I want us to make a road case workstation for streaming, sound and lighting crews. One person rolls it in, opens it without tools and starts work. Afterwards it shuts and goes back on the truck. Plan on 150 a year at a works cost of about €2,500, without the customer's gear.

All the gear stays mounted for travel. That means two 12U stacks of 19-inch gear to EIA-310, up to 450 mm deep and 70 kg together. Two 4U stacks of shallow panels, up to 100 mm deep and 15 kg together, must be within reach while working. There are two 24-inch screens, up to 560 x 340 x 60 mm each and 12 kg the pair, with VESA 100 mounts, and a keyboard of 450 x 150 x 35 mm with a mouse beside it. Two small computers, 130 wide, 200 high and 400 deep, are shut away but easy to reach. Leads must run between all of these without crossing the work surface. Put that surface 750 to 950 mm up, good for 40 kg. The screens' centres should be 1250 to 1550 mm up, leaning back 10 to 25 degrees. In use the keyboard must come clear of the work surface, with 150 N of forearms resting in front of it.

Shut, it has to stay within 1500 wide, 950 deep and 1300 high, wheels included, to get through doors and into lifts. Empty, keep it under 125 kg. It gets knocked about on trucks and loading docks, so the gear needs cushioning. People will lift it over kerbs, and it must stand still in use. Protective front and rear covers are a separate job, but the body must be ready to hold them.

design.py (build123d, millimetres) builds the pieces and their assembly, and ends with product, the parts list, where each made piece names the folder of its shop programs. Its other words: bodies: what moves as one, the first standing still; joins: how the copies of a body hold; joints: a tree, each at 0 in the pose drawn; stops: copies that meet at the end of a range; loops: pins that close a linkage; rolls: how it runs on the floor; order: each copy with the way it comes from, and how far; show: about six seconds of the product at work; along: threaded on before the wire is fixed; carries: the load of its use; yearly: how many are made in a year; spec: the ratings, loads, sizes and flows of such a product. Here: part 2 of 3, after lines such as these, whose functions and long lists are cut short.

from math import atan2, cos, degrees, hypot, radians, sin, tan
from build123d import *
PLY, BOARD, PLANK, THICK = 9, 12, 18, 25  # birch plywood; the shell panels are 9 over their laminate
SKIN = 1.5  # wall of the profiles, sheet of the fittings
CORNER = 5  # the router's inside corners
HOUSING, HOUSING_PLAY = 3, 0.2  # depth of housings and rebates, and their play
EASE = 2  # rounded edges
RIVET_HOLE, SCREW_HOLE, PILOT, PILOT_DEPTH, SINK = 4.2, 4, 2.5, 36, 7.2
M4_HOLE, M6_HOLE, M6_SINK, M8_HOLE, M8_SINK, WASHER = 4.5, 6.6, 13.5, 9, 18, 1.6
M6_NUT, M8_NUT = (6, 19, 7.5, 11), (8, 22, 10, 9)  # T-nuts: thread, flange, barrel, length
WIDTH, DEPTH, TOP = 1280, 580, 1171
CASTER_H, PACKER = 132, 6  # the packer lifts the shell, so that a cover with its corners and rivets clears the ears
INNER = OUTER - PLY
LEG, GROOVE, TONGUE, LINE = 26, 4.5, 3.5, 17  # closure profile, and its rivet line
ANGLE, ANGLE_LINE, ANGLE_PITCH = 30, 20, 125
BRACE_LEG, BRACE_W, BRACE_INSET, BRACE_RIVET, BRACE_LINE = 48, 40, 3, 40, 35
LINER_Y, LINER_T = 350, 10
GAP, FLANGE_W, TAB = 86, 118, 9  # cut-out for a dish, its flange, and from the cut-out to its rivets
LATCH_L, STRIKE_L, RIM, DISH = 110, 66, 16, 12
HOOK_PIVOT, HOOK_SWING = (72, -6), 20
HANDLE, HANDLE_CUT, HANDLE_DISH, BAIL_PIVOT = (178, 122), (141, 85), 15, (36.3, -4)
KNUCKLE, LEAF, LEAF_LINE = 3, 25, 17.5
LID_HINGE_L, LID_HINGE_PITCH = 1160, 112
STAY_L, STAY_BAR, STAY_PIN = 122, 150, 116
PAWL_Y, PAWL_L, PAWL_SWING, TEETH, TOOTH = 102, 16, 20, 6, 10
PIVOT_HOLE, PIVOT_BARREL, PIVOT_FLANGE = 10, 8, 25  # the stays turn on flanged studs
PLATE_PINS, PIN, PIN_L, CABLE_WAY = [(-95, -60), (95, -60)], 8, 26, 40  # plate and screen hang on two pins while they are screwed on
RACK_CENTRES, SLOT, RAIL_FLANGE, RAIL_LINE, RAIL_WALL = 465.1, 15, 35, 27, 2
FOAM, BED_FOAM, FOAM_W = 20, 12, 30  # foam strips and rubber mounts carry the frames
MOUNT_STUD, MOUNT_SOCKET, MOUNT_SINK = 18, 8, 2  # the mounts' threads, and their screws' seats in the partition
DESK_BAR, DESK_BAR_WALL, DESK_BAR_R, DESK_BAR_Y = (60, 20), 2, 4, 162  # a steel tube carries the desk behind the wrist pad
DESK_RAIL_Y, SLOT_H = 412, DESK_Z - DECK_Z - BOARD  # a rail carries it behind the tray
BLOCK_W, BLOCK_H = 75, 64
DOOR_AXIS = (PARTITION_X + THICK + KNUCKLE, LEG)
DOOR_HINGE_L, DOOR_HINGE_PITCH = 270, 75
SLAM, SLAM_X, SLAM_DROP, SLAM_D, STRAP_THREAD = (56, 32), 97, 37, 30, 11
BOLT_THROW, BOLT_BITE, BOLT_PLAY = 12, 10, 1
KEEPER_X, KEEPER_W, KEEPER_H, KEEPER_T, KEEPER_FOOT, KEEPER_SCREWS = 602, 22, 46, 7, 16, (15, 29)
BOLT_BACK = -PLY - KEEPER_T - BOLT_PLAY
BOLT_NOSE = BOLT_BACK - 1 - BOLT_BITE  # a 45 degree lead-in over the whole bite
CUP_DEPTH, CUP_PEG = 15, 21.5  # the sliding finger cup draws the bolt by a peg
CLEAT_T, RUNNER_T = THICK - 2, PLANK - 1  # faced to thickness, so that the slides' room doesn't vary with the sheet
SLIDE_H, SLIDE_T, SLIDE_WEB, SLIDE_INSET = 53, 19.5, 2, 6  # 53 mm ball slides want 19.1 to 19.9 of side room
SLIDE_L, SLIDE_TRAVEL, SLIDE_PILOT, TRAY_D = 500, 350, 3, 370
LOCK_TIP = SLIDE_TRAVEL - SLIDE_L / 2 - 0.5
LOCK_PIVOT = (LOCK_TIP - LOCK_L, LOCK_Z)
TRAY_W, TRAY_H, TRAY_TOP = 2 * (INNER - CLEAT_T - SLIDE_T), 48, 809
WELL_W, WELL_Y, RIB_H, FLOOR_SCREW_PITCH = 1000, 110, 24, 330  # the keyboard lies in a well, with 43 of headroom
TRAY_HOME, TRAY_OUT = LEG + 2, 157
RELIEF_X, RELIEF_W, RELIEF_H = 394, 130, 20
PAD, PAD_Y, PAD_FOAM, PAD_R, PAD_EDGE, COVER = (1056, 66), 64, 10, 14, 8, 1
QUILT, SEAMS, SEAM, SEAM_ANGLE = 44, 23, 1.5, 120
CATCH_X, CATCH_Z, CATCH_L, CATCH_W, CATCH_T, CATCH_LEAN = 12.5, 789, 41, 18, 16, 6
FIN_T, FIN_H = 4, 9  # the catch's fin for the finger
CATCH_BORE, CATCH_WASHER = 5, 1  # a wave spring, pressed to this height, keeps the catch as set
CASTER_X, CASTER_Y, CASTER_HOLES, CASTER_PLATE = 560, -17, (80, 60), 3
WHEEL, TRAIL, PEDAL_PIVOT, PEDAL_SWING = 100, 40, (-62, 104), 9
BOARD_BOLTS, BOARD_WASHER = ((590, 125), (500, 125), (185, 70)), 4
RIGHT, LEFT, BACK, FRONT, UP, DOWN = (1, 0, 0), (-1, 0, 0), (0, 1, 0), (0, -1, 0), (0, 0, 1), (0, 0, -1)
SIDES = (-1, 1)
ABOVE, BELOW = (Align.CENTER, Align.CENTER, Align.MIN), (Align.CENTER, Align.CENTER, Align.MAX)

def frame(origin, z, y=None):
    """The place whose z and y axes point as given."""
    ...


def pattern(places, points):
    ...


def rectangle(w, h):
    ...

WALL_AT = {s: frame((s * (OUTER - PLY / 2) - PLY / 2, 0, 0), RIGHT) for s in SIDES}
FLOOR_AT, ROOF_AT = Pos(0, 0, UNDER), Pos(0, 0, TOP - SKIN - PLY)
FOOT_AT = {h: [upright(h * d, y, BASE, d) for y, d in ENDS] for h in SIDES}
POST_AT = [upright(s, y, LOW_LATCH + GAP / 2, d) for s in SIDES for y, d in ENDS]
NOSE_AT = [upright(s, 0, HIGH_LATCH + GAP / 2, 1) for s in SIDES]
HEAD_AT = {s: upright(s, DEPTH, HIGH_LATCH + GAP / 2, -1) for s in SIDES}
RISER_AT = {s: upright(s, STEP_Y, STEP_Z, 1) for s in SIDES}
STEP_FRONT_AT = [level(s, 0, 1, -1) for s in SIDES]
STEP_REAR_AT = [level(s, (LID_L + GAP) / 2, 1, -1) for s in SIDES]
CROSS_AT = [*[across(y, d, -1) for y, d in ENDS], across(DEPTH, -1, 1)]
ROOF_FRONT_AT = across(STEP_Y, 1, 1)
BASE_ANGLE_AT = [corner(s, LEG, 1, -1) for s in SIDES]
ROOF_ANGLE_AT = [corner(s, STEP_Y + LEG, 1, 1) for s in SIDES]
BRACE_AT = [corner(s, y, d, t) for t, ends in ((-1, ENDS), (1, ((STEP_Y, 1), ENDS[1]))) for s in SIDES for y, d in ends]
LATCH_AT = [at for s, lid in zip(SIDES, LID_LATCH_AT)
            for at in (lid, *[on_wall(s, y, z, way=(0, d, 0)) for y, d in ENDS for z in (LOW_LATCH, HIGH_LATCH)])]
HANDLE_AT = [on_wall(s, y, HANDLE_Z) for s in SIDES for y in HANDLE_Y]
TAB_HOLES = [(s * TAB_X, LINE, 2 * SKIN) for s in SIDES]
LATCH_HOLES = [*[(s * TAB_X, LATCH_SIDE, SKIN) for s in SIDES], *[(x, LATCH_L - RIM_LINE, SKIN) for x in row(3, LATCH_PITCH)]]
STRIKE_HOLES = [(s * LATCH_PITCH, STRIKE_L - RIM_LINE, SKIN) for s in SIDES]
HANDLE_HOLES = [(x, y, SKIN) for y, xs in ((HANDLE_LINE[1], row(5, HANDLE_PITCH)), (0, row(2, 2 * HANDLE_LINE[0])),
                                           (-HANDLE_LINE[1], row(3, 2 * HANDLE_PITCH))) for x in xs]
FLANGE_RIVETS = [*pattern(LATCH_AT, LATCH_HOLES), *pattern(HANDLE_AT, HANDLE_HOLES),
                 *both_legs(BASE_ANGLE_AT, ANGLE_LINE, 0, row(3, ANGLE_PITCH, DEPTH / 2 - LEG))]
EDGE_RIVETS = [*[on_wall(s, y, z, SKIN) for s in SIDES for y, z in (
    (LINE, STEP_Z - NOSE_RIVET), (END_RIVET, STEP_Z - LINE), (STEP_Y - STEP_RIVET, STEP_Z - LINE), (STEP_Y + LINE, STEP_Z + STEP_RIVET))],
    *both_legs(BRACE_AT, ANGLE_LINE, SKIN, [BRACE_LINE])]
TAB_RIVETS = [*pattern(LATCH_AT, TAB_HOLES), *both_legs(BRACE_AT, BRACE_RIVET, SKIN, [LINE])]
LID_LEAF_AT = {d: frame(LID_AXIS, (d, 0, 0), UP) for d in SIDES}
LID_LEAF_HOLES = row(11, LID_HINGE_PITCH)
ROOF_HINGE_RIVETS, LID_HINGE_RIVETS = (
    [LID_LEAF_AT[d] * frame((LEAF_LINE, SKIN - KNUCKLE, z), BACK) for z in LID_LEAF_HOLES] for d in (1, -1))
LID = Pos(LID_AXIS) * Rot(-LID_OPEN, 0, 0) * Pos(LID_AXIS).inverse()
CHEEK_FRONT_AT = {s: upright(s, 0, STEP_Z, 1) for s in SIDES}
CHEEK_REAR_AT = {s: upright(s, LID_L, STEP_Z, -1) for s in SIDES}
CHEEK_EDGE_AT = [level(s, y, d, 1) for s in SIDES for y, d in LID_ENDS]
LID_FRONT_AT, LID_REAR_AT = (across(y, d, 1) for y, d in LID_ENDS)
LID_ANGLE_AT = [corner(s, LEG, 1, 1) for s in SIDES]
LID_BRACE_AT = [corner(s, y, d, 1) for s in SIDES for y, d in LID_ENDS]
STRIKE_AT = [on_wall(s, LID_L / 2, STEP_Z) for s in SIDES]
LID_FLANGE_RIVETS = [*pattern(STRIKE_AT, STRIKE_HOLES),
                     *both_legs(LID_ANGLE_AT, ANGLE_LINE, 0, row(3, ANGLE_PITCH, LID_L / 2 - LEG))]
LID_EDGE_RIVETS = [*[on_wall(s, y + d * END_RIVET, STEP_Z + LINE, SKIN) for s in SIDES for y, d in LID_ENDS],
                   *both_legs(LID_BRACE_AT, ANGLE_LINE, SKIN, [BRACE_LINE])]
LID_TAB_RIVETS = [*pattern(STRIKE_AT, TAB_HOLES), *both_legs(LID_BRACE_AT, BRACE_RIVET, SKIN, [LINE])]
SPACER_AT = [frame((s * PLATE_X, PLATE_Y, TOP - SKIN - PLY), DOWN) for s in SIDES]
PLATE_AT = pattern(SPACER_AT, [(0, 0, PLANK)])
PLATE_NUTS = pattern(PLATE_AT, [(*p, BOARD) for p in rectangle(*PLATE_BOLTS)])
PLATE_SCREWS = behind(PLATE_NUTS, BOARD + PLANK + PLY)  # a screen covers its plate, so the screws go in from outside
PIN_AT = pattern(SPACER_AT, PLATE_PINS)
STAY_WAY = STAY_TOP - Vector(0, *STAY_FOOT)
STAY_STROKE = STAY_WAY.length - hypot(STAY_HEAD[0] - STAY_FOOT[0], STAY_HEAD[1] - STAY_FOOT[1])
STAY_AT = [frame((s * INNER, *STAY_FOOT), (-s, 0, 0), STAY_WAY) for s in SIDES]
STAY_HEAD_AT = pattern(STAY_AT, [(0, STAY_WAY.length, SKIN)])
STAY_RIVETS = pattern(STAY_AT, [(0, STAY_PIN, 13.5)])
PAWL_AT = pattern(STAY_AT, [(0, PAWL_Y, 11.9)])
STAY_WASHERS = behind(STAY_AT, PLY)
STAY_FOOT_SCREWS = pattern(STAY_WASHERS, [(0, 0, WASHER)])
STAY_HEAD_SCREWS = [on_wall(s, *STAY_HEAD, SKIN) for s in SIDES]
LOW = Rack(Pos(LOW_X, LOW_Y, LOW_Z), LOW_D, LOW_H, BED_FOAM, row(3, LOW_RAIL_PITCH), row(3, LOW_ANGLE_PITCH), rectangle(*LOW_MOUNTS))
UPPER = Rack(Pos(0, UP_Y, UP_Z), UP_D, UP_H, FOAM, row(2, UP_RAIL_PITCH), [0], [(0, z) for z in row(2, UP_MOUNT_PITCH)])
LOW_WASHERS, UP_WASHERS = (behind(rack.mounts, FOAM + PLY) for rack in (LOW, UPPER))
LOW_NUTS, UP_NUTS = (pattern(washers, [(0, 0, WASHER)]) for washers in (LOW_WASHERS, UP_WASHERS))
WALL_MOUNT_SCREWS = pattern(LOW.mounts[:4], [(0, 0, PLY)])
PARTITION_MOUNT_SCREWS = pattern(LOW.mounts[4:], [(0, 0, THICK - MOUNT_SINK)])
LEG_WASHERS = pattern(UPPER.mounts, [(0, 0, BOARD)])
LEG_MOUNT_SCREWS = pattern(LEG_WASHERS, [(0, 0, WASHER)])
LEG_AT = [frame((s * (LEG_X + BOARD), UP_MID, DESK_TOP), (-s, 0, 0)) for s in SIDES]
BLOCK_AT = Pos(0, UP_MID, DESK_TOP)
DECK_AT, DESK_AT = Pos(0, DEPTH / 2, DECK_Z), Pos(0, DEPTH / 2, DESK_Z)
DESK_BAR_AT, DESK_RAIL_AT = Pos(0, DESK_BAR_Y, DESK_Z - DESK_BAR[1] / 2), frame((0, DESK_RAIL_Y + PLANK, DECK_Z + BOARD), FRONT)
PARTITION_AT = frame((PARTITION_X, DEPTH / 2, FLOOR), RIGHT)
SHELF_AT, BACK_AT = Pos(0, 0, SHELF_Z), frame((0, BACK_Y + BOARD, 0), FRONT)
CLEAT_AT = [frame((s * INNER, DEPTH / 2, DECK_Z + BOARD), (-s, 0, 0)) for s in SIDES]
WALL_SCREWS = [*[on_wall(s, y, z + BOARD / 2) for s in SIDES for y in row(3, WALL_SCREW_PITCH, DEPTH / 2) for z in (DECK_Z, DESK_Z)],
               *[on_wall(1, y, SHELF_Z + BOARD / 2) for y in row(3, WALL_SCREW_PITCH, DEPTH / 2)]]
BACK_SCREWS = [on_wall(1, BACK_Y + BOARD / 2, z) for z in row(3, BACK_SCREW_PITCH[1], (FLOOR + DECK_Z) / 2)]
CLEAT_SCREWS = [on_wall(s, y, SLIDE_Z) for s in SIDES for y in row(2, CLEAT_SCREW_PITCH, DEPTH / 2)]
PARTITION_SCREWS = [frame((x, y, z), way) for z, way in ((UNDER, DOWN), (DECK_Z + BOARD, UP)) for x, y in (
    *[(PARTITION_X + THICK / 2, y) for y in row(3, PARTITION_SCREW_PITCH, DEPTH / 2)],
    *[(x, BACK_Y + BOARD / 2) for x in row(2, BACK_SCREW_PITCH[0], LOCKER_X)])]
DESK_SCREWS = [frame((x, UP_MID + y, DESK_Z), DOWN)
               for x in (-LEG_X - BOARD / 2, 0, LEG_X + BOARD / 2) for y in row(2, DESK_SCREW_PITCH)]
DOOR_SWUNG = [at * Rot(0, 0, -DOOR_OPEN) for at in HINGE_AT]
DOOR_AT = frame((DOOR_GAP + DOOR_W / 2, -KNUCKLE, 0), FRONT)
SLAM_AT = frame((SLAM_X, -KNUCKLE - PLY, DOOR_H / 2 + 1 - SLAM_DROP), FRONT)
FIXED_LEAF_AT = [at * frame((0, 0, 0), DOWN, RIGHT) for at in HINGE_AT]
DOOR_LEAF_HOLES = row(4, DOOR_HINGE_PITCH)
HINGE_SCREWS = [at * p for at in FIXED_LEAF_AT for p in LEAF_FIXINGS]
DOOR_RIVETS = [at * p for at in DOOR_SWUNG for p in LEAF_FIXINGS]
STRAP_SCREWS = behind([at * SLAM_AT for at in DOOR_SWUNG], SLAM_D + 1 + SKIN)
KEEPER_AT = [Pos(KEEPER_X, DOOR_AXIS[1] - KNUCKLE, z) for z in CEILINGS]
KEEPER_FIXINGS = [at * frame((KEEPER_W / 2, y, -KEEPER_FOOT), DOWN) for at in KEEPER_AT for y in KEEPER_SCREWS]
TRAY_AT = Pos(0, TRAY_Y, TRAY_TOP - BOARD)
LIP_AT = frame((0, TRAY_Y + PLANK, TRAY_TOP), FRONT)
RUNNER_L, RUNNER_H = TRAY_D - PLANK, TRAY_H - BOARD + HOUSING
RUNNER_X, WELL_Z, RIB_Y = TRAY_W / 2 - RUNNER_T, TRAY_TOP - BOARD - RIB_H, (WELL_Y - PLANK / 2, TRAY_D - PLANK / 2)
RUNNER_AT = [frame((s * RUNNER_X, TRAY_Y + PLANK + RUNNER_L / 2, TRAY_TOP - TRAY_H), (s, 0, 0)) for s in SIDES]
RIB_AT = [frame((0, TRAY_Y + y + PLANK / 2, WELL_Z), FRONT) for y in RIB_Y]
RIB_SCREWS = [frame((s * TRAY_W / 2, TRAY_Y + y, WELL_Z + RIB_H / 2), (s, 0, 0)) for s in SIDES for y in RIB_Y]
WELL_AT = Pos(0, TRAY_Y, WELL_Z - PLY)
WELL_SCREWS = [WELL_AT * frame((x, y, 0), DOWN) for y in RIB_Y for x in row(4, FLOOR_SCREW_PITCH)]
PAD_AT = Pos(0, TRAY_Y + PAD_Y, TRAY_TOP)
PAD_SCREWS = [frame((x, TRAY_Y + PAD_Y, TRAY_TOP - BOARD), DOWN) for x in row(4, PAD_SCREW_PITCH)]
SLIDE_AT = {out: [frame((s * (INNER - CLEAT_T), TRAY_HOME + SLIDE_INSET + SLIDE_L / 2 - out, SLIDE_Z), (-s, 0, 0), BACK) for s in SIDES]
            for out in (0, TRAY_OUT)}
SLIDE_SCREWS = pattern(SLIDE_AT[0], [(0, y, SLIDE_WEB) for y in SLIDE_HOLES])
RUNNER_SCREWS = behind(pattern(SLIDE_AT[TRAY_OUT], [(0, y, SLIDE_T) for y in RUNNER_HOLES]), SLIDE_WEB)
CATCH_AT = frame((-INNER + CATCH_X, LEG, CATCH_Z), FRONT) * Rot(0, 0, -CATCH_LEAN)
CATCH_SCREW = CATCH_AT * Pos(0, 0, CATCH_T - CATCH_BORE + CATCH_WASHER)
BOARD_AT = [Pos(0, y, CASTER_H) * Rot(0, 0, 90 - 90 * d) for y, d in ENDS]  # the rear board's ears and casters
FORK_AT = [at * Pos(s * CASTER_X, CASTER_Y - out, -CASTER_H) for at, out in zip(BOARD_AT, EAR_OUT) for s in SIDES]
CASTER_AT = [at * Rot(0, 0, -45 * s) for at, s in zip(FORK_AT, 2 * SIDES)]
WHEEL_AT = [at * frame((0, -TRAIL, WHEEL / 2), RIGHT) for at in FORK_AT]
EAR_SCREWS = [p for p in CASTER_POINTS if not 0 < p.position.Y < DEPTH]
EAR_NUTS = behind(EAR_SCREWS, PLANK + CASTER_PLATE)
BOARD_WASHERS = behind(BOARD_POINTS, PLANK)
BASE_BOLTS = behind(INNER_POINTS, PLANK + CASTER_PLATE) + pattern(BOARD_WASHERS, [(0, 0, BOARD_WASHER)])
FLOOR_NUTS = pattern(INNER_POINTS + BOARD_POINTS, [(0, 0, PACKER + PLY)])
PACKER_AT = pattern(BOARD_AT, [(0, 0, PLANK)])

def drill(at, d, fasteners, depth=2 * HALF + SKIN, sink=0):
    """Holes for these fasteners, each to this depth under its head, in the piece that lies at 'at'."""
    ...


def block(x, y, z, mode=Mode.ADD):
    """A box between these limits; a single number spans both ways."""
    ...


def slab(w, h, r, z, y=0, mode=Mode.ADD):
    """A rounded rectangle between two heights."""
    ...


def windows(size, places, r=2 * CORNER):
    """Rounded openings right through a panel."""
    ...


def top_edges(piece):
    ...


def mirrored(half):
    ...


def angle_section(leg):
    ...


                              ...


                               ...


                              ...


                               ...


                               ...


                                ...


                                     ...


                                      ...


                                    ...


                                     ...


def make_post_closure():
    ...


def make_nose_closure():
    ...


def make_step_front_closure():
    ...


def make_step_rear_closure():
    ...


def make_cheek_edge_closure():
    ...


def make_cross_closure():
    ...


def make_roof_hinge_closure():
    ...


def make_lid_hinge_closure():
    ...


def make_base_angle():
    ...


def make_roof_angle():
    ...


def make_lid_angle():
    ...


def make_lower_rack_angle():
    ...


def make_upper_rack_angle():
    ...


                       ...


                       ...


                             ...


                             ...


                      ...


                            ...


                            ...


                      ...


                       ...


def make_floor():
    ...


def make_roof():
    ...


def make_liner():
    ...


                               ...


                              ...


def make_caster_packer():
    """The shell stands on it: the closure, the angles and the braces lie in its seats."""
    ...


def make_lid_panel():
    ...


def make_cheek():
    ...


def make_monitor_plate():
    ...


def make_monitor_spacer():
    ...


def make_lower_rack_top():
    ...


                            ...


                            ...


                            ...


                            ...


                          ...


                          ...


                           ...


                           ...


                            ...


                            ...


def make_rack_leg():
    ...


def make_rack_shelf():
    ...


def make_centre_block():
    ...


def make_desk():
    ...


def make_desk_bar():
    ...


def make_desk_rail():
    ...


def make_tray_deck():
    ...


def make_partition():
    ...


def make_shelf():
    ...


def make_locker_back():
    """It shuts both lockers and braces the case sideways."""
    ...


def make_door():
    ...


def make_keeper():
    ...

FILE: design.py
# ---- Tray ----
def cleat(s):
    at = CLEAT_AT[s > 0]
    bar = (at.inverse() * DESK_BAR_AT).position.X
    with BuildPart() as bearer:
        block(DEPTH / 2 - LEG, (0, SLOT_H), (0, CLEAT_T))
        windows((DESK_BAR[0] + 2 * (CORNER - DESK_BAR_R), 2 * DESK_BAR[1]), [(bar, SLOT_H)], CORNER)
        drill(at, PILOT, CLEAT_SCREWS, PLY + CLEAT_T)
        drill(at, SLIDE_PILOT, SLIDE_SCREWS, SLIDE_WEB + CLEAT_T)
        drill(at, 3.5, [CATCH_SCREW], 46)
    return bearer.part

def make_left_cleat(): return cleat(-1)
def make_right_cleat(): return cleat(1)

def make_tray_board():
    y = (PLANK - 2 * HOUSING, TRAY_D)
    with BuildPart() as board:
        block(TRAY_W / 2, y, (0, BOARD))
        windows((WELL_W, TRAY_D - PLANK - WELL_Y), [(0, sum(RIB_Y) / 2)])
        for s in SIDES:
            block((s * TRAY_W / 2, s * RUNNER_X), y, (0, HOUSING), Mode.SUBTRACT)
        drill(TRAY_AT, SCREW_HOLE, PAD_SCREWS, sink=SINK)
    return board.part


def make_tray_rib():
    with BuildPart() as rib:
        block(RUNNER_X, (0, RIB_H), (0, PLANK))
        drill(RIB_AT[0], PILOT, RIB_SCREWS, 46)
        drill(RIB_AT[0], PILOT, WELL_SCREWS, PLY + RIB_H)
    return rib.part


def make_tray_floor():
    with BuildPart() as floor:
        block(RUNNER_X, (WELL_Y - PLANK, TRAY_D), (0, PLY))
        drill(WELL_AT, SCREW_HOLE, WELL_SCREWS, sink=SINK)
    return floor.part


def make_tray_lip():
    with BuildPart() as lip:
        with BuildSketch() as front:
            Rectangle(TRAY_W, TRAY_H, align=(Align.CENTER, Align.MAX))
            with Locations(*[(s * RELIEF_X, -TRAY_H) for s in SIDES]):
                Rectangle(RELIEF_W, 2 * RELIEF_H, mode=Mode.SUBTRACT)
            fillet(front.vertices().filter_by(lambda v: abs(v.X) < TRAY_W / 2 - 1), 8)
        extrude(amount=PLANK)
        fillet(top_edges(lip), EASE)
        block(TRAY_W / 2, (-BOARD, 0), (0, 2 * HOUSING), Mode.SUBTRACT)
    return lip.part


def runner(s):
    with BuildPart() as rail:
        block(RUNNER_L / 2, (0, RUNNER_H), (0, RUNNER_T))
        drill(RUNNER_AT[s > 0], SLIDE_PILOT, RUNNER_SCREWS, SLIDE_WEB + RUNNER_T)
        drill(RUNNER_AT[s > 0], SCREW_HOLE, RIB_SCREWS, RUNNER_T, sink=SINK)
    return rail.part


def make_left_runner(): return runner(-1)
def make_right_runner(): return runner(1)


def make_pad_board():
    with BuildPart() as board:
        slab(*PAD, PAD_R, (0, PLY))
        drill(PAD_AT, PILOT, PAD_SCREWS, BOARD + PLY)
    return board.part

def quilted(height, grow=0):
    """The wrist pad's form, or the form of a skin of this thickness on it."""
    half = radians(SEAM_ANGLE / 2)
    with BuildPart() as pad:
        slab(PAD[0] + 2 * grow, PAD[1] + 2 * grow, PAD_R + grow, (0, height + grow))
        fillet(top_edges(pad), PAD_EDGE + grow)
        for turn in (-45, 45):
            with BuildSketch(Plane.XZ.rotated((0, 0, turn))):
                with Locations((0, height - SEAM + grow / sin(half))), GridLocations(QUILT * cos(radians(turn)), 0, SEAMS, 1):
                    Polygon((0, 0), (2 * SEAM * tan(half), 2 * SEAM), (-2 * SEAM * tan(half), 2 * SEAM), align=None)
            extrude(amount=PAD[0] / 2, both=True, mode=Mode.SUBTRACT)
    return pad.part


def make_pad_foam(): return quilted(PAD_FOAM)


def make_pad_cover():
    outside, inside = quilted(PLY + PAD_FOAM, COVER), quilted(PLY + PAD_FOAM)
    with BuildPart() as cover:
        add(outside)
        add(inside, mode=Mode.SUBTRACT)
    return cover.part


def make_tray_catch():
    """A turn button; its heel meets the closure when it lies across the tray."""
    r, heel = CATCH_W / 2, CATCH_X - SKIN
    with BuildPart() as catch:
        with BuildSketch() as plan:
            with BuildLine():
                Polyline((0, -r), (r / 2, -heel), (r, -heel), (r - 1, CATCH_L), (1 - r, CATCH_L), (-r, 0))
                RadiusArc((-r, 0), (0, -r), -r)
            make_face()
            fillet(plan.vertices().group_by(Axis.Y)[-1], 4)
            fillet(plan.vertices().group_by(Axis.Y)[0], 2)
        extrude(amount=CATCH_T)
        with BuildSketch(Plane.XY.offset(CATCH_T)):
            SlotCenterPoint((r - 1.5 - FIN_T / 2, CATCH_L / 2 + 3), (r - 1.5 - FIN_T / 2, CATCH_L - 5), FIN_T)
        extrude(amount=FIN_H)
        with Locations((0, 0, CATCH_T)):
            CounterBoreHole(5.2 / 2, 11 / 2, CATCH_BORE)
    return catch.part


# ---- Bought fittings; their springs, pawls, cams and balls are inside them, simplified ----
def dish(length, holes):
    """Half of a recessed butterfly latch; its tabs step over the closure."""
    reach = length - RIM - 0.5
    with BuildPart() as half:
        slab(FLANGE_W, 2 * length, 14, (0, SKIN))
        block(FLANGE_W, (-length, LEG), (0, SKIN), Mode.SUBTRACT)
        block(FLANGE_W / 2, (2, LEG + 3), (SKIN, 2 * SKIN))
        slab(GAP - 1, 2 * reach, 8, (-DISH, SKIN))
        slab(GAP - 1 - 2 * SKIN, 2 * (reach - SKIN), 8 - SKIN, (SKIN - DISH, 2 * SKIN), mode=Mode.SUBTRACT)
        block(GAP, (-length, 0), DISH, Mode.SUBTRACT)
        block(GAP, (0, GROOVE), (-PLY, 0), Mode.SUBTRACT)
        with Locations(*TAB_HOLES, *holes):
            Hole(RIVET_HOLE / 2)
    return half.part


def make_latch_dish():
    y, z = HOOK_PIVOT
    with BuildPart() as latch:
        add(dish(LATCH_L, LATCH_HOLES))
        for s in SIDES:
            block((s * 20.3, s * 32), (y - 4, y + 8), (SKIN - DISH, -2))
        block(12, (24, 36), (SKIN - DISH, -4.5))
        with Locations(frame((0, y, z), RIGHT)):
            Cylinder(1.5, 44)
    return latch.part


def make_latch_hook():
    y, z = HOOK_PIVOT
    with BuildPart() as hook:
        block(17, (-10, y), (-4.5, -2.5))
        block(17, (-10, -8), (-8.5, -4.5))
        block(20, (y + 2, y + 9), (-7.5, -6))
        with BuildSketch(Plane.XY.offset(-1)) as wing:
            Polygon((14, 18), (33, 46), (33, 64), (-33, 64), (-33, 46), (-14, 18), align=None)
            fillet(wing.vertices(), 8)
            with Locations((-22, 53), (22, 53)):
                Circle(4, mode=Mode.SUBTRACT)
        extrude(amount=SKIN)
        with Locations((0, 30, -2.5)):
            Cylinder(14, 4.5, align=ABOVE)
            Cylinder(5, 5.5, align=ABOVE)
        with Locations(frame((0, y, z), RIGHT)):
            Cylinder(3.5, 40)
            Cylinder(1.6, 40, mode=Mode.SUBTRACT)
    return hook.part


def make_strike():
    with BuildPart() as strike:
        add(dish(STRIKE_L, STRIKE_HOLES))
        block(22, (0, 7.8), (SKIN - DISH, -5))
    return strike.part


def make_handle_dish():
    w, h = HANDLE_CUT[0] - 1, HANDLE_CUT[1] - 1
    with BuildPart() as pan:
        slab(*HANDLE, 14, (0, SKIN))
        slab(w, h, 10, (-HANDLE_DISH, 0))
        slab(w - 2 * SKIN, h - 2 * SKIN, 10 - SKIN, (SKIN - HANDLE_DISH, SKIN), mode=Mode.SUBTRACT)
        block(44, (24, h / 2), (SKIN - HANDLE_DISH, SKIN))
        with Locations(frame((0, *BAIL_PIVOT), RIGHT)):
            Cylinder(4.15, 88, mode=Mode.SUBTRACT)
        with Locations(*HANDLE_HOLES):
            Hole(RIVET_HOLE / 2)
    return pan.part


def make_handle_bail():
    y, z = BAIL_PIVOT
    with BuildPart() as bail:
        with BuildLine():
            FilletPolyline((55, y, z), (55, -26, z), (-55, -26, z), (-55, y, z), radius=9, close=True)
        with BuildSketch(frame((0, y, z), RIGHT)):
            Circle(4)
        sweep()
    return bail.part


def make_handle_grip():
    with BuildPart() as grip:
        with Locations(frame((0, -26, BAIL_PIVOT[1]), RIGHT)):
            Cylinder(9.5, 92)
            Cylinder(4, 92, mode=Mode.SUBTRACT)
    return grip.part


def make_brace():
    with BuildPart() as brace:
        with BuildSketch(Plane.XY.offset(BRACE_INSET)):
            with Locations((-SKIN, -SKIN)):
                Polygon(*angle_section(BRACE_LEG + SKIN), align=None)
        extrude(amount=BRACE_W)
        fillet(brace.edges().filter_by(lambda e: abs(e.length - SKIN) < 0.01), 6)
        fillet(brace.edges().filter_by(Axis.Z).sort_by_distance((-ANGLE, -ANGLE, 0))[0], 2.5)
        drill(BRACE_AT[0], RIVET_HOLE, EDGE_RIVETS + TAB_RIVETS)
    return brace.part


def hinge_leaf(length, holes, pinned):
    """One leaf of a piano hinge, along z."""
    pitch = length / 9
    with BuildPart() as leaf:
        block((KNUCKLE + 0.3, LEAF), (-KNUCKLE, SKIN - KNUCKLE), length / 2)
        with Locations(*[(0, 0, (i - 4.25) * pitch) for i in range(9)]):
            Cylinder(KNUCKLE, pitch / 2 - 0.4)
            block((0, LEAF), (-KNUCKLE, SKIN - KNUCKLE), pitch / 4 - 0.2)
        Cylinder(1.5 if pinned else 1.6, length, mode=Mode.ADD if pinned else Mode.SUBTRACT)
        drill(Pos(), RIVET_HOLE, [frame((LEAF_LINE, 0, z), BACK) for z in holes])
    return leaf.part


def make_stay_pivot():
    """The stud at each end of a stay: a screw clamps its flange to the panel, and the stay turns under its head."""
    r, flange = PIVOT_HOLE / 2 - 0.1, PIVOT_FLANGE / 2
    return turned((4, -PIVOT_BARREL), (r, -PIVOT_BARREL), (r, 0), (flange, 0), (flange, 2), (7, 2), (7, 6.9),
                  (3.5, 6.9), (3.5, 7.5), (4.5, 8.5), (0, 8.5), (0, 5), (4, 5))


def stay_eye(y, z):
    with Locations((0, y, z)):
        add(turned((0, 0), (3.6, 0), (3.6, 7.4), (4.7, 8.5), (4.7, 11), (0, 11)), mode=Mode.SUBTRACT)


def make_stay_channel():
    """Ratchet lid stay: the toothed half."""
    with BuildPart() as channel:
        block(10, (-10, STAY_L), (7, 13.5))
        block(7.2, (-10, STAY_L), (8.5, 11.9), Mode.SUBTRACT)
        block(5, (-10, STAY_PIN - 6), (8.5, 13.5), Mode.SUBTRACT)
        with BuildSketch(Plane.XY.offset(11.9)):
            with Locations(*[(0, PAWL_Y - PAWL_L - 1 - i * TOOTH) for i in range(TEETH)]):
                Polygon(*mirrored([(7.2, 0), (7.2, 5), (5, TOOTH - 1)]), align=None)
        extrude(amount=1.6, mode=Mode.SUBTRACT)
        stay_eye(0, 0)
        drill(STAY_AT[0], RIVET_HOLE, STAY_RIVETS)
    return channel.part


def make_stay_bar():
    """The half with the pawl, drawn right out: the end of its slot lies on the stop rivet."""
    top = STAY_WAY.length
    with BuildPart() as bar:
        block(7, (top - STAY_BAR, top), (8.7, 11.7))
        slab(4.4, STAY_STROKE + 6, 2.1, (8.7, 11.7), STAY_PIN + 1 + STAY_STROKE / 2, Mode.SUBTRACT)
        with Locations((0, top, 8.7)):
            Cylinder(7, 3, align=ABOVE)
        stay_eye(top, SKIN)
        with Locations((0, PAWL_Y, 11.7)):
            add(turned((0, 0), (2, 0), (2, 2), (3, 2), (3, 3), (0, 3)))
    return bar.part


def make_stay_pawl():
    """Sprung into the teeth, and wedged there by the load. The thumb tab throws it over centre to lower the lid; shutting resets it."""
    with BuildPart() as pawl:
        with BuildSketch():
            Polygon((3.5, 0), (-3.5, 0), (3.5, -PAWL_L), (7, -PAWL_L), (7, 3 - PAWL_L), (4.5, -PAWL_L / 2), align=None)
            Circle(4)
            Circle(2.1, mode=Mode.SUBTRACT)
        extrude(amount=1.6)
        with BuildSketch(Plane.XY.offset(1.6)):
            Polygon((1, -5), (3, -5), (5, -PAWL_L), (3.5, -PAWL_L), align=None)
        extrude(amount=FIN_H)
    return pawl.part


def channel(web, flange, span, length):
    block(span[1], length, web)
    for s in SIDES:
        block((s * span[0], s * span[1]), length, flange)


def make_slide_body():
    """The lock falls in front of the lug at its nose."""
    with BuildPart() as outer:
        channel((0, SLIDE_WEB), (0, 13), (SLIDE_H / 2 - SLIDE_WEB, SLIDE_H / 2), SLIDE_L / 2)
        block(8, (-SLIDE_L / 2, 8 - SLIDE_L / 2), (SLIDE_WEB, 8.6))
        drill(SLIDE_AT[0][0], M4_HOLE, SLIDE_SCREWS)
    return outer.part


def make_slide_rail():
    with BuildPart() as inner:
        channel((SLIDE_T - SLIDE_WEB, SLIDE_T), (9, SLIDE_T), (11, 14), SLIDE_L / 2)
        channel((9, 11), (2.1, 16), (14, 24.4), (80 - SLIDE_L / 2, SLIDE_L / 2))  # the middle member moves with it
        block(11, (LOCK_PIVOT[0] - 4, LOCK_TIP + 2), (9, 11), Mode.SUBTRACT)
        drill(SLIDE_AT[TRAY_OUT][0], M4_HOLE, RUNNER_SCREWS)
        drill(SLIDE_AT[TRAY_OUT][0], 12, pattern(RUNNER_SCREWS, [(0, 0, 9)]), 3)
        with Locations(frame((0, *LOCK_PIVOT), RIGHT)):
            Cylinder(1, 24)
    return inner.part


def make_slide_lock():
    """Sprung outward; a finger presses it toward the tray to let the slide shut."""
    y, z = LOCK_PIVOT
    with BuildPart() as lock:
        with BuildSketch(Plane.YZ):
            Polygon((y, z - 1.2), (LOCK_TIP, 5.8), (LOCK_TIP, 8.2), (y, z + 1.2), align=None)
            with Locations(LOCK_PIVOT):
                Circle(2.2)
                Circle(1.1, mode=Mode.SUBTRACT)
        extrude(amount=10.8, both=True, dir=RIGHT)
    return lock.part


def make_slam_body():
    with BuildPart() as body:
        slab(SLAM[0] + 10, SLAM[1] + 10, 6, (0, 2))
        slab(SLAM[0] - 0.6, SLAM[1] - 0.6, CORNER, (-SLAM_D, 0))
        block(25, 11.2, (-CUP_DEPTH, 2), Mode.SUBTRACT)
        block((6, 25), 3, (BOLT_BACK, -CUP_DEPTH), Mode.SUBTRACT)
        block((6, SLAM[0]), 7.2, (BOLT_NOSE - 0.2, BOLT_BACK + 0.2), Mode.SUBTRACT)
        with Locations((0, 0, -SLAM_D)):
            Cylinder(2, STRAP_THREAD, align=ABOVE, mode=Mode.SUBTRACT)
    return body.part


def make_slam_cup():
    """A finger slides it toward the hinge, and pulls the door by its lip."""
    with BuildPart() as cup:
        block((BOLT_THROW - 25, 25), 11, (0.2 - CUP_DEPTH, 2))
        block((-11, 21), 9, (2 - CUP_DEPTH, 0), Mode.SUBTRACT)
        block((-6, 21), 9, (0, 2), Mode.SUBTRACT)
        with Locations((CUP_PEG, 0, BOLT_BACK - 6)):
            Cylinder(2, 6.2 - BOLT_BACK - CUP_DEPTH, align=ABOVE)
    return cup.part


def make_slam_bolt():
    tip, tail = KEEPER_X + BOLT_BITE - DOOR_AXIS[0] - SLAM_X, 6 + BOLT_THROW
    with BuildPart() as bolt:
        with BuildSketch(Plane.XZ):
            Polygon((tail, BOLT_BACK), (tip, BOLT_BACK), (tip, BOLT_BACK - 1), (tip - BOLT_BITE, BOLT_NOSE), (tail, BOLT_NOSE), align=None)
        extrude(amount=7, both=True)
        with Locations((CUP_PEG, 0, BOLT_BACK)):
            Hole(2, 6)
    return bolt.part


def make_slam_strap():
    with BuildPart() as strap:
        block(7, SLAM[1] / 2 + 6, (-SLAM_D - 1 - SKIN, -PLY))
        block(7, SLAM[1] / 2 + 6 - SKIN, (-SLAM_D - 1, -PLY), Mode.SUBTRACT)
        Hole(M4_HOLE / 2)
    return strap.part


def make_caster_plate():
    with BuildPart() as plate:
        slab(105, 85, 10, (CASTER_H - CASTER_PLATE, CASTER_H))
        with Locations(*rectangle(*CASTER_HOLES)):
            Cylinder(M8_HOLE / 2, 3 * CASTER_H, mode=Mode.SUBTRACT)
        with Locations((0, 0, CASTER_H - CASTER_PLATE)):
            Cone(33, 29, 8, align=BELOW)
            Cylinder(8, 17, align=BELOW)
    return plate.part


def make_caster_fork():
    with BuildPart() as fork:
        with BuildSketch(Plane.YZ) as side:
            Polygon((28, 112), (-84, 112), (-84, 102), (-58, 92), (-TRAIL - 12, 36), (-TRAIL + 10, 36), (28, 98), align=None)
            fillet(side.vertices().group_by(Axis.Y)[0], 10)
        extrude(amount=23, both=True, dir=RIGHT)
        block(20, WHEEL, (0, 109), Mode.SUBTRACT)
        block(11, (-76, -56), (109, 112), Mode.SUBTRACT)
        block(13, (-96, -80), (109, 112))
        with Locations((0, 0, 109)):
            Cylinder(33, 12, align=ABOVE)
            Hole(8.1)
        with Locations(frame((0, *PEDAL_PIVOT), RIGHT)):
            Cylinder(2, 46)
        with BuildSketch(frame((0, -TRAIL, WHEEL / 2), RIGHT)):
            RegularPolygon(9, 6)
        extrude(amount=29, both=True)
        block(20, (-TRAIL - 10, -TRAIL + 10), (WHEEL / 2 - 10, WHEEL / 2 + 10), Mode.SUBTRACT)
        with Locations(frame((0, -TRAIL, WHEEL / 2), RIGHT)):
            Cylinder(5, 46)
    return fork.part


def make_caster_pedal():
    y, z = PEDAL_PIVOT
    with BuildPart() as pedal:
        with BuildSketch(Plane.YZ):
            Polygon((y, z + 1), (-92, 100), (-104, 90), (-108, 76), (-105, 75), (-101, 88), (-90, 97), (-72, 100),
                    (-72, 92.5), (-69, 92.5), (-69, 100.5), (y, z - 2), align=None)
            with Locations((y, z)):
                Circle(4)
                Circle(2.1, mode=Mode.SUBTRACT)
        extrude(amount=19.7, both=True, dir=RIGHT)
    return pedal.part


def make_wheel_hub():
    with BuildPart() as hub:
        with BuildSketch(Plane.XZ):
            half = [(5.1, 19.7), (13, 19.7), (13, 14), (22, 14), (25, 8), (35, 8), (37, 16), (40, 16)]
            Polygon(*half, *[(r, -z) for r, z in reversed(half)], align=None)
        revolve(axis=Axis.Z)
    return hub.part


def make_tyre():
    with BuildPart() as tyre:
        with BuildSketch(Plane.XZ):
            with BuildLine():
                Polyline((44, 16), (40, 16), (40, -16), (44, -16))
                ThreePointArc((44, -16), (WHEEL / 2, 0), (44, 16))
            make_face()
        revolve(axis=Axis.Z)
    return tyre.part


# ---- Bought fasteners ----
def turned(*points):
    with BuildPart() as piece:
        with BuildSketch(Plane.XZ):
            Polygon(*points, align=None)
        revolve(axis=Axis.Z)
    return piece.part


def rivet(grip):
    return turned((0, 2.4), (2.2, 1.8), (3.5, 0), (2, 0), (2, -grip), (3.5, -grip), (2.2, -grip - 1.8), (0, -grip - 2.4))


def screw(d, length, head, height, socket=0):
    """A button head with a hexagon socket, or a pan head with a cross recess."""
    with BuildPart() as piece:
        add(turned((0, height), (0.3 * head, height), (head / 2, height / 3), (head / 2, 0), (d / 2, 0), (d / 2, -length), (0, -length)))
        with BuildSketch(Plane.XY.offset(height)):
            if socket:
                RegularPolygon(socket / 2, 6, major_radius=False)
            else:
                Rectangle(head / 2, 1)
                Rectangle(1, head / 2)
        extrude(amount=-height / 2, mode=Mode.SUBTRACT)
    return piece.part


def sunk_screw(d, length, head):
    return turned((0, 0), (head / 2, 0), (d / 2, (d - head) / 2), (d / 2, -length), (0, -length))


def washer(bore, d, t):
    return turned((bore / 2, 0), (d / 2, 0), (d / 2, t), (bore / 2, t))


def hexagon(flats, height, d, length=0, collar=0):
    """A bolt of this length, or a nut with a nylon collar."""
    with BuildPart() as piece:
        with BuildSketch():
            RegularPolygon(flats / 2, 6, major_radius=False)
        extrude(amount=height)
        if length:
            Cylinder(d / 2, length, align=BELOW)
        else:
            Cylinder(0.46 * flats, collar, align=ABOVE)
            Hole(d / 2)
    return piece.part


def t_nut(d, flange, barrel, length):  # four prongs bite into the wood and keep it from turning
    return turned((d / 2, 0), (flange / 2, 0), (flange / 2, -SKIN), (barrel / 2, -SKIN), (barrel / 2, -length), (d / 2, -length))


def make_rubber_mount():
    end = -FOAM - MOUNT_STUD
    return turned((3, 0), (10, 0), (10, -FOAM), (3, -FOAM), (3, end), (0, end), (0, -MOUNT_SOCKET), (3, -MOUNT_SOCKET))

if __name__ == "__main__":
    def each(piece, places, at=Pos()):
        return [at * place * piece for place in places]

    flange_rivet, edge_rivet, tab_rivet = rivet(PLY + SKIN), rivet(PLY + 2 * SKIN), rivet(PLY + 3 * SKIN)
    rail_rivet, divider_rivet = rivet(PLY + RAIL_WALL), rivet(THICK + 2 * RAIL_WALL)
    short_screw, middle_screw, long_screw = (screw(3.5, length, 6.6, 2.9) for length in (16, 25, 32))
    m6_washer, m6_nut = washer(6.4, 12, WASHER), hexagon(10, 5.2, 6, collar=7)
    mount, pivot, brace, cross, long_trim = make_rubber_mount(), make_stay_pivot(), make_brace(), make_cross_closure(), make_long_trim()
    stay_screw, slam_at = screw(8, 12, 14, 4.4, 5), [at * SLAM_AT for at in DOOR_SWUNG]

    assembly = Compound(children=[
        FLOOR_AT * make_floor(),  # Floor-1
        WALL_AT[-1] * make_left_wall(),  # Left wall-1
        WALL_AT[1] * make_right_wall(),  # Right wall-1
        ROOF_AT * make_roof(),  # Roof-1
        *each(make_liner(), [frame((x, 0, 0), RIGHT) for x in (-INNER, INNER - LINER_T)]),  # Liner
        *each(make_left_foot_closure(), FOOT_AT[-1]),  # Left foot closure
        *each(make_right_foot_closure(), FOOT_AT[1]),  # Right foot closure
        *each(make_post_closure(), POST_AT),  # Post closure
        *each(make_nose_closure(), NOSE_AT),  # Nose closure
        HEAD_AT[-1] * make_left_head_closure(),  # Left head closure-1
        HEAD_AT[1] * make_right_head_closure(),  # Right head closure-1
        RISER_AT[-1] * make_left_riser_closure(),  # Left riser closure-1
        RISER_AT[1] * make_right_riser_closure(),  # Right riser closure-1
        *each(make_step_front_closure(), STEP_FRONT_AT),  # Step front closure
        *each(make_step_rear_closure(), STEP_REAR_AT),  # Step rear closure
        *each(cross, [*CROSS_AT, LID * LID_FRONT_AT]),  # Cross closure
        ROOF_FRONT_AT * make_roof_hinge_closure(),  # Roof hinge closure-1

        *each(make_base_angle(), BASE_ANGLE_AT),  # Base angle
        *each(make_roof_angle(), ROOF_ANGLE_AT),  # Roof angle
        *each(brace, BRACE_AT),  # Brace
        *each(make_latch_dish(), LATCH_AT),  # Latch dish
        *each(make_latch_hook(), LATCH_AT),  # Latch hook
        *each(make_handle_dish(), HANDLE_AT),  # Handle dish
        *each(make_handle_bail(), HANDLE_AT),  # Handle bail
        *each(make_handle_grip(), HANDLE_AT),  # Handle grip
        *each(flange_rivet, FLANGE_RIVETS),  # Flange rivet
        *each(edge_rivet, EDGE_RIVETS),  # Edge rivet
        *each(tab_rivet, TAB_RIVETS),  # Tab rivet

        LID * ROOF_AT * make_lid_panel(),  # Lid panel-1
        *each(make_cheek(), WALL_AT.values(), LID),  # Cheek
        LID * CHEEK_FRONT_AT[-1] * make_left_cheek_front_closure(),  # Left cheek front closure-1
        LID * CHEEK_FRONT_AT[1] * make_right_cheek_front_closure(),  # Right cheek front closure-1
        LID * CHEEK_REAR_AT[-1] * make_left_cheek_rear_closure(),  # Left cheek rear closure-1
        LID * CHEEK_REAR_AT[1] * make_right_cheek_rear_closure(),  # Right cheek rear closure-1
        *each(make_cheek_edge_closure(), CHEEK_EDGE_AT, LID),  # Cheek edge closure
        LID * LID_REAR_AT * make_lid_hinge_closure(),  # Lid hinge closure-1
        *each(make_lid_angle(), LID_ANGLE_AT, LID),  # Lid angle
        *each(brace, LID_BRACE_AT, LID),  # Lid brace
        *each(make_strike(), STRIKE_AT, LID),  # Strike
        *each(flange_rivet, LID_FLANGE_RIVETS, LID),  # Lid flange rivet
        *each(edge_rivet, LID_EDGE_RIVETS, LID),  # Lid edge rivet
        *each(tab_rivet, LID_TAB_RIVETS, LID),  # Lid tab rivet
        *each(make_monitor_spacer(), SPACER_AT, LID),  # Monitor spacer
        *each(make_monitor_plate(), PLATE_AT, LID),  # Monitor plate
        *each(turned((0, 0), (PIN / 2, 0), (PIN / 2, PIN_L), (0, PIN_L)), PIN_AT, LID),  # Plate pin
        *each(sunk_screw(6, 35, 13.4), PLATE_SCREWS, LID),  # Plate screw
        *each(t_nut(*M6_NUT), PLATE_NUTS, LID),  # Plate T-nut
        LID_LEAF_AT[1] * hinge_leaf(LID_HINGE_L, LID_LEAF_HOLES, True),  # Roof leaf-1
        LID * LID_LEAF_AT[-1] * hinge_leaf(LID_HINGE_L, LID_LEAF_HOLES, False),  # Lid leaf-1
        *each(tab_rivet, ROOF_HINGE_RIVETS),  # Roof hinge rivet
        *each(tab_rivet, LID_HINGE_RIVETS, LID),  # Lid hinge rivet
        *each(make_stay_channel(), STAY_AT),  # Stay channel
        *each(make_stay_bar(), STAY_AT),  # Stay bar
        *each(make_stay_pawl(), PAWL_AT),  # Stay pawl
        *each(rivet(6.5), STAY_RIVETS),  # Stay rivet
        *each(pivot, STAY_AT),  # Stay foot
        *each(pivot, STAY_HEAD_AT),  # Stay head
        *each(washer(8.4, 16, WASHER), STAY_WASHERS),  # Stay washer
        *each(stay_screw, STAY_FOOT_SCREWS),  # Stay foot screw
        *each(stay_screw, STAY_HEAD_SCREWS, LID),  # Stay head screw

        LOW.decks[0] * make_lower_rack_deck(),  # Lower rack deck-1
        LOW.decks[1] * make_lower_rack_top(),  # Lower rack top-1
        *each(make_lower_rack_wall(), LOW.walls),  # Lower rack wall
        LOW.divider * make_lower_divider(),  # Lower divider-1
        *each(make_lower_rail(), LOW.rails),  # Lower rail
        *each(make_lower_rail_strip(), LOW.rails),  # Lower rail strip
        *each(long_trim, LOW.long_trims),  # Lower long trim
        *each(make_lower_side_trim(), LOW.side_trims),  # Lower side trim
        *each(make_lower_rack_angle(), LOW.angles),  # Lower rack angle
        *each(flange_rivet, LOW.angle_rivets),  # Lower angle rivet
        *each(rail_rivet, LOW.wall_rivets),  # Lower rail rivet
        *each(divider_rivet, LOW.divider_rivets),  # Lower divider rivet
        *each(make_lower_bed_foam(), LOW.beds),  # Lower bed foam
        *each(make_lower_side_foam(), LOW.cushions),  # Lower side foam
        *each(mount, LOW.mounts),  # Lower mount
        *each(m6_washer, LOW_WASHERS),  # Lower mount washer
        *each(m6_nut, LOW_NUTS),  # Lower mount nut
        *each(screw(6, 16, 10.5, 3.3, 4), WALL_MOUNT_SCREWS),  # Wall mount screw
        *each(screw(6, 30, 10.5, 3.3, 4), PARTITION_MOUNT_SCREWS),  # Partition mount screw
        *each(make_upper_rack_deck(), UPPER.decks),  # Upper rack deck
        *each(make_upper_rack_wall(), UPPER.walls),  # Upper rack wall
        UPPER.divider * make_upper_divider(),  # Upper divider-1
        *each(make_upper_rail(), UPPER.rails),  # Upper rail
        *each(make_upper_rail_strip(), UPPER.rails),  # Upper rail strip
        *each(long_trim, UPPER.long_trims),  # Upper long trim
        *each(make_upper_side_trim(), UPPER.side_trims),  # Upper side trim
        *each(make_upper_rack_angle(), UPPER.angles),  # Upper rack angle
        *each(flange_rivet, UPPER.angle_rivets),  # Upper angle rivet
        *each(rail_rivet, UPPER.wall_rivets),  # Upper rail rivet
        *each(divider_rivet, UPPER.divider_rivets),  # Upper divider rivet
        *each(make_upper_bed_foam(), UPPER.beds),  # Upper bed foam
        *each(make_upper_side_foam(), UPPER.cushions),  # Upper side foam
        *each(mount, UPPER.mounts),  # Upper mount
        *each(m6_washer, UP_WASHERS),  # Upper mount washer
        *each(m6_nut, UP_NUTS),  # Upper mount nut
        *each(m6_washer, LEG_WASHERS),  # Leg washer
        *each(screw(6, 20, 10.5, 3.3, 4), LEG_MOUNT_SCREWS),  # Leg mount screw
        *each(make_rack_leg(), LEG_AT),  # Rack leg
        BLOCK_AT * Pos(0, 0, BLOCK_H) * make_rack_shelf(),  # Rack shelf-1
        BLOCK_AT * make_centre_block(),  # Centre block-1

        DESK_AT * make_desk(),  # Desk-1
        DESK_BAR_AT * make_desk_bar(),  # Desk bar-1
        DESK_RAIL_AT * make_desk_rail(),  # Desk rail-1
        DECK_AT * make_tray_deck(),  # Tray deck-1
        PARTITION_AT * make_partition(),  # Partition-1
        SHELF_AT * make_shelf(),  # Shelf-1
        BACK_AT * make_locker_back(),  # Locker back-1
        *each(long_screw, BACK_SCREWS),  # Back screw
        *each(long_screw, WALL_SCREWS),  # Wall screw
        *each(middle_screw, CLEAT_SCREWS),  # Cleat screw
        *each(sunk_screw(3.5, 35, 7), PARTITION_SCREWS),  # Partition screw
        *each(long_screw, DESK_SCREWS),  # Desk screw
        *each(make_door(), [at * DOOR_AT for at in DOOR_SWUNG]),  # Door
        *each(hinge_leaf(DOOR_HINGE_L, DOOR_LEAF_HOLES, True), FIXED_LEAF_AT),  # Partition leaf
        *each(hinge_leaf(DOOR_HINGE_L, DOOR_LEAF_HOLES, False), DOOR_SWUNG),  # Door leaf
        *each(short_screw, HINGE_SCREWS),  # Hinge screw
        *each(flange_rivet, DOOR_RIVETS),  # Door rivet
        *each(make_slam_body(), slam_at),  # Slam latch
        *each(make_slam_bolt(), slam_at),  # Slam bolt
        *each(make_slam_cup(), slam_at),  # Slam cup
        *each(make_slam_strap(), slam_at),  # Slam strap
        *each(screw(4, 12, 8, 3.1), STRAP_SCREWS),  # Strap screw
        *each(make_keeper(), KEEPER_AT),  # Keeper
        *each(middle_screw, KEEPER_FIXINGS),  # Keeper screw

        CLEAT_AT[0] * make_left_cleat(),  # Left cleat-1
        CLEAT_AT[1] * make_right_cleat(),  # Right cleat-1
        *each(make_slide_body(), SLIDE_AT[0]),  # Slide body
        *each(make_slide_rail(), SLIDE_AT[TRAY_OUT]),  # Slide rail
        *each(make_slide_lock(), SLIDE_AT[TRAY_OUT]),  # Slide lock
        *each(screw(4.2, 22, 8, 3.5), SLIDE_SCREWS),  # Slide screw
        *each(screw(4.2, 19, 8, 3.5), RUNNER_SCREWS),  # Runner screw
        TRAY_AT * make_tray_board(),  # Tray board-1
        LIP_AT * make_tray_lip(),  # Tray lip-1
        RUNNER_AT[0] * make_left_runner(),  # Left runner-1
        RUNNER_AT[1] * make_right_runner(),  # Right runner-1
        *each(make_tray_rib(), RIB_AT),  # Tray rib
        WELL_AT * make_tray_floor(),  # Tray floor-1
        *each(sunk_screw(3.5, 45, 7), RIB_SCREWS),  # Rib screw
        *each(sunk_screw(3.5, 30, 7), WELL_SCREWS),  # Tray floor screw
        PAD_AT * make_pad_board(),  # Pad board-1
        PAD_AT * Pos(0, 0, PLY) * make_pad_foam(),  # Pad foam-1
        PAD_AT * make_pad_cover(),  # Pad cover-1
        *each(sunk_screw(3.5, 20, 7), PAD_SCREWS),  # Pad screw
        CATCH_AT * make_tray_catch(),  # Tray catch-1
        CATCH_AT * Pos(0, 0, CATCH_T - CATCH_BORE) * washer(5.3, 10, CATCH_WASHER),  # Catch washer-1
        CATCH_SCREW * screw(4.8, 45, 9.1, 4),  # Catch screw-1

        BOARD_AT[0] * make_front_caster_board(),  # Front caster board-1
        BOARD_AT[1] * make_rear_caster_board(),  # Rear caster board-1

        *each(make_caster_packer(), PACKER_AT),  # Caster packer
        *each(make_caster_plate(), CASTER_AT),  # Caster plate
        *each(make_caster_fork(), FORK_AT),  # Caster fork
        *each(make_caster_pedal(), FORK_AT),  # Caster pedal
        *each(make_wheel_hub(), WHEEL_AT),  # Wheel hub
        *each(make_tyre(), WHEEL_AT),  # Tyre
        *each(sunk_screw(8, 35, 17.9), EAR_SCREWS),  # Ear screw
        *each(hexagon(13, 6.8, 8, collar=9.2), EAR_NUTS),  # Ear nut
        *each(hexagon(13, 5.3, 8, length=35), BASE_BOLTS),  # Base bolt
        *each(washer(8.4, 21, BOARD_WASHER), BOARD_WASHERS),  # Board washer
        *each(t_nut(*M8_NUT), FLOOR_NUTS),  # Floor T-nut
    ])

# ---- Product ----
BLACK, LAMINATE, RED, ZINC = "#1e1e20 paint", "#29282a plastic", "#e02424 plastic", "zinc steel"
SHELL_PANELS = ["Floor", "Left wall", "Right wall", "Roof", "Lid panel", "Cheek"]
PAINTED = ["Monitor spacer", "Monitor plate", "Lower rack deck", "Lower rack top", "Lower rack wall", "Lower divider", "Upper rack deck",
           "Upper rack wall", "Upper divider", "Rack leg", "Rack shelf", "Desk", "Desk rail", "Tray deck", "Partition", "Shelf", "Locker back",
           "Door", "Left cleat", "Right cleat", "Tray board", "Tray lip", "Tray rib", "Tray floor", "Left runner", "Right runner",
           "Front caster board", "Rear caster board", "Caster packer"]
PROFILES = [*[f"{side} {kind} closure" for side in ("Left", "Right") for kind in ("foot", "head", "riser", "cheek front", "cheek rear")],
            *[f"{kind} closure" for kind in ("Post", "Nose", "Step front", "Step rear", "Cheek edge", "Cross", "Roof hinge", "Lid hinge")],
            "Base angle", "Roof angle", "Lid angle", "Lower rack angle", "Upper rack angle",
            "Lower rail", "Upper rail", "Lower side trim", "Upper side trim"]
FOAMS = ["Liner", "Lower bed foam", "Lower side foam", "Upper bed foam", "Upper side foam", "Pad foam"]


def made(names, material, finish, **more):
    return {n: {"folder": n.lower().replace(" ", "_"), "material": material, "finish": finish, **more} for n in names}


def bought(what, *names, **more):
    return {n: {"bought": what, **more} for n in names}


def unit(what, *names, finish=ZINC, material="steel DC01", **more):
    return bought(what, *names, finish=finish, material=material, **more)

def thread(d, pitch, start, end, male=False):
    return {"male": male, "d": d, "pitch": pitch, "from": start, "to": end}


def copies(name, *numbers):
    return [f"{name}-{i}" for i in numbers]


def every(name, count):
    return copies(name, *range(1, count + 1))


def put(way, *names, travel=60):
    return {"put": list(names), "from": way, "travel": travel}


def singly(way, names, travel=60):
    return [put(way, name, travel=travel) for name in names]


def drive(name, places, at=Pos(), travel=45):
    """Steps that bring fasteners in along their axes, one step for each direction."""
    steps = {}
    for i, place in enumerate(places, 1):
        way = tuple(round(c, 4) + 0 for c in (at * place).z_axis.direction)
        steps.setdefault(way, []).append(f"{name}-{i}")
    return [put(way, *names, travel=travel) for way, names in steps.items()]


def in_lid(way):
    return tuple(round(c, 4) + 0 for c in (LID * frame((0, 0, 0), way)).z_axis.direction)


def hinge(name, on, at, axis, **more):
    return {"name": name, "type": "hinge", "on": on, "moves": name, "at": tuple(at), "axis": tuple(axis), **more}


def slide(name, on, at, axis, span, **more):
    return {**hinge(name, on, at, axis, range=span, **more), "type": "slide"}


def wall_steps(s):
    """A side wall with its closures, latches and handles."""
    side, other, i, out = (("Left", "Right", 1, LEFT), ("Right", "Left", 2, RIGHT))[s > 0]
    return {"group": f"{side} side", "steps": [
        {"put": [f"{side} wall-1"]},
        put(FRONT, f"{side} foot closure-1", f"Post closure-{2 * i - 1}", f"Nose closure-{i}"),
        put(BACK, f"{other} foot closure-2", f"Post closure-{2 * i}", f"{side} head closure-1"),
        put(UP, f"Step front closure-{i}", f"Step rear closure-{i}"),
        put(UP, f"{side} riser closure-1", travel=200),
        *[put(out, f"Latch dish-{n}", f"Latch hook-{n}") for n in range(5 * i - 4, 5 * i + 1)],
        *[put(out, *[f"Handle {p}-{n}" for p in ("dish", "bail", "grip")]) for n in (2 * i - 1, 2 * i)]]}


def rack_steps(name, rack, washers, nuts):
    return {"group": f"{name} rack", "steps": [
        {"put": [f"{name} rack deck-1"]},
        put(UP, *every(f"{name} rack wall", 2), f"{name} divider-1"),
        put(FRONT, *copies(f"{name} rail", 1, 2, 3, 4)), put(BACK, *copies(f"{name} rail", 5, 6, 7, 8)),
        *drive(f"{name} rail rivet", rack.wall_rivets), *drive(f"{name} divider rivet", rack.divider_rivets),
        put(UP, *every(f"{name} rail strip", 8), travel=rack.height + 10), put(UP, RACK_TOPS[name]),
        put(DOWN, *copies(f"{name} rack angle", 1, 2)), put(UP, *copies(f"{name} rack angle", 3, 4)),
        *drive(f"{name} angle rivet", rack.angle_rivets),
        *[put(way, *copies(f"{name} {kind} trim", n, n + 1)) for kind in ("long", "side") for way, n in ((FRONT, 1), (BACK, 3))],
        *drive(f"{name} mount", rack.mounts), *drive(f"{name} mount washer", washers), *drive(f"{name} mount nut", nuts),
        put(DOWN, *copies(f"{name} bed foam", 1, 2)), put(UP, *copies(f"{name} bed foam", 3, 4)),
        put(LEFT, *copies(f"{name} side foam", 1, 2)), put(RIGHT, *copies(f"{name} side foam", 3, 4))]}


def rack_joins(name):
    decks, walls = [f"{name} rack deck-1", RACK_TOPS[name]], every(f"{name} rack wall", 2)
    return [*[[d, w, "glue"] for d in decks for w in (*walls, f"{name} divider-1")],
            *[[f"{name} {kind} trim-{n + 1}", panels[n % 2], "glue"] for kind, panels in (("long", decks), ("side", walls)) for n in range(4)],
            *[[f"{name} {kind} foam-{n + 1}", panels[n // 2], "glue"] for kind, panels in (("bed", decks), ("side", walls)) for n in range(4)]]


RACK_TOPS = {"Lower": "Lower rack top-1", "Upper": "Upper rack deck-2"}
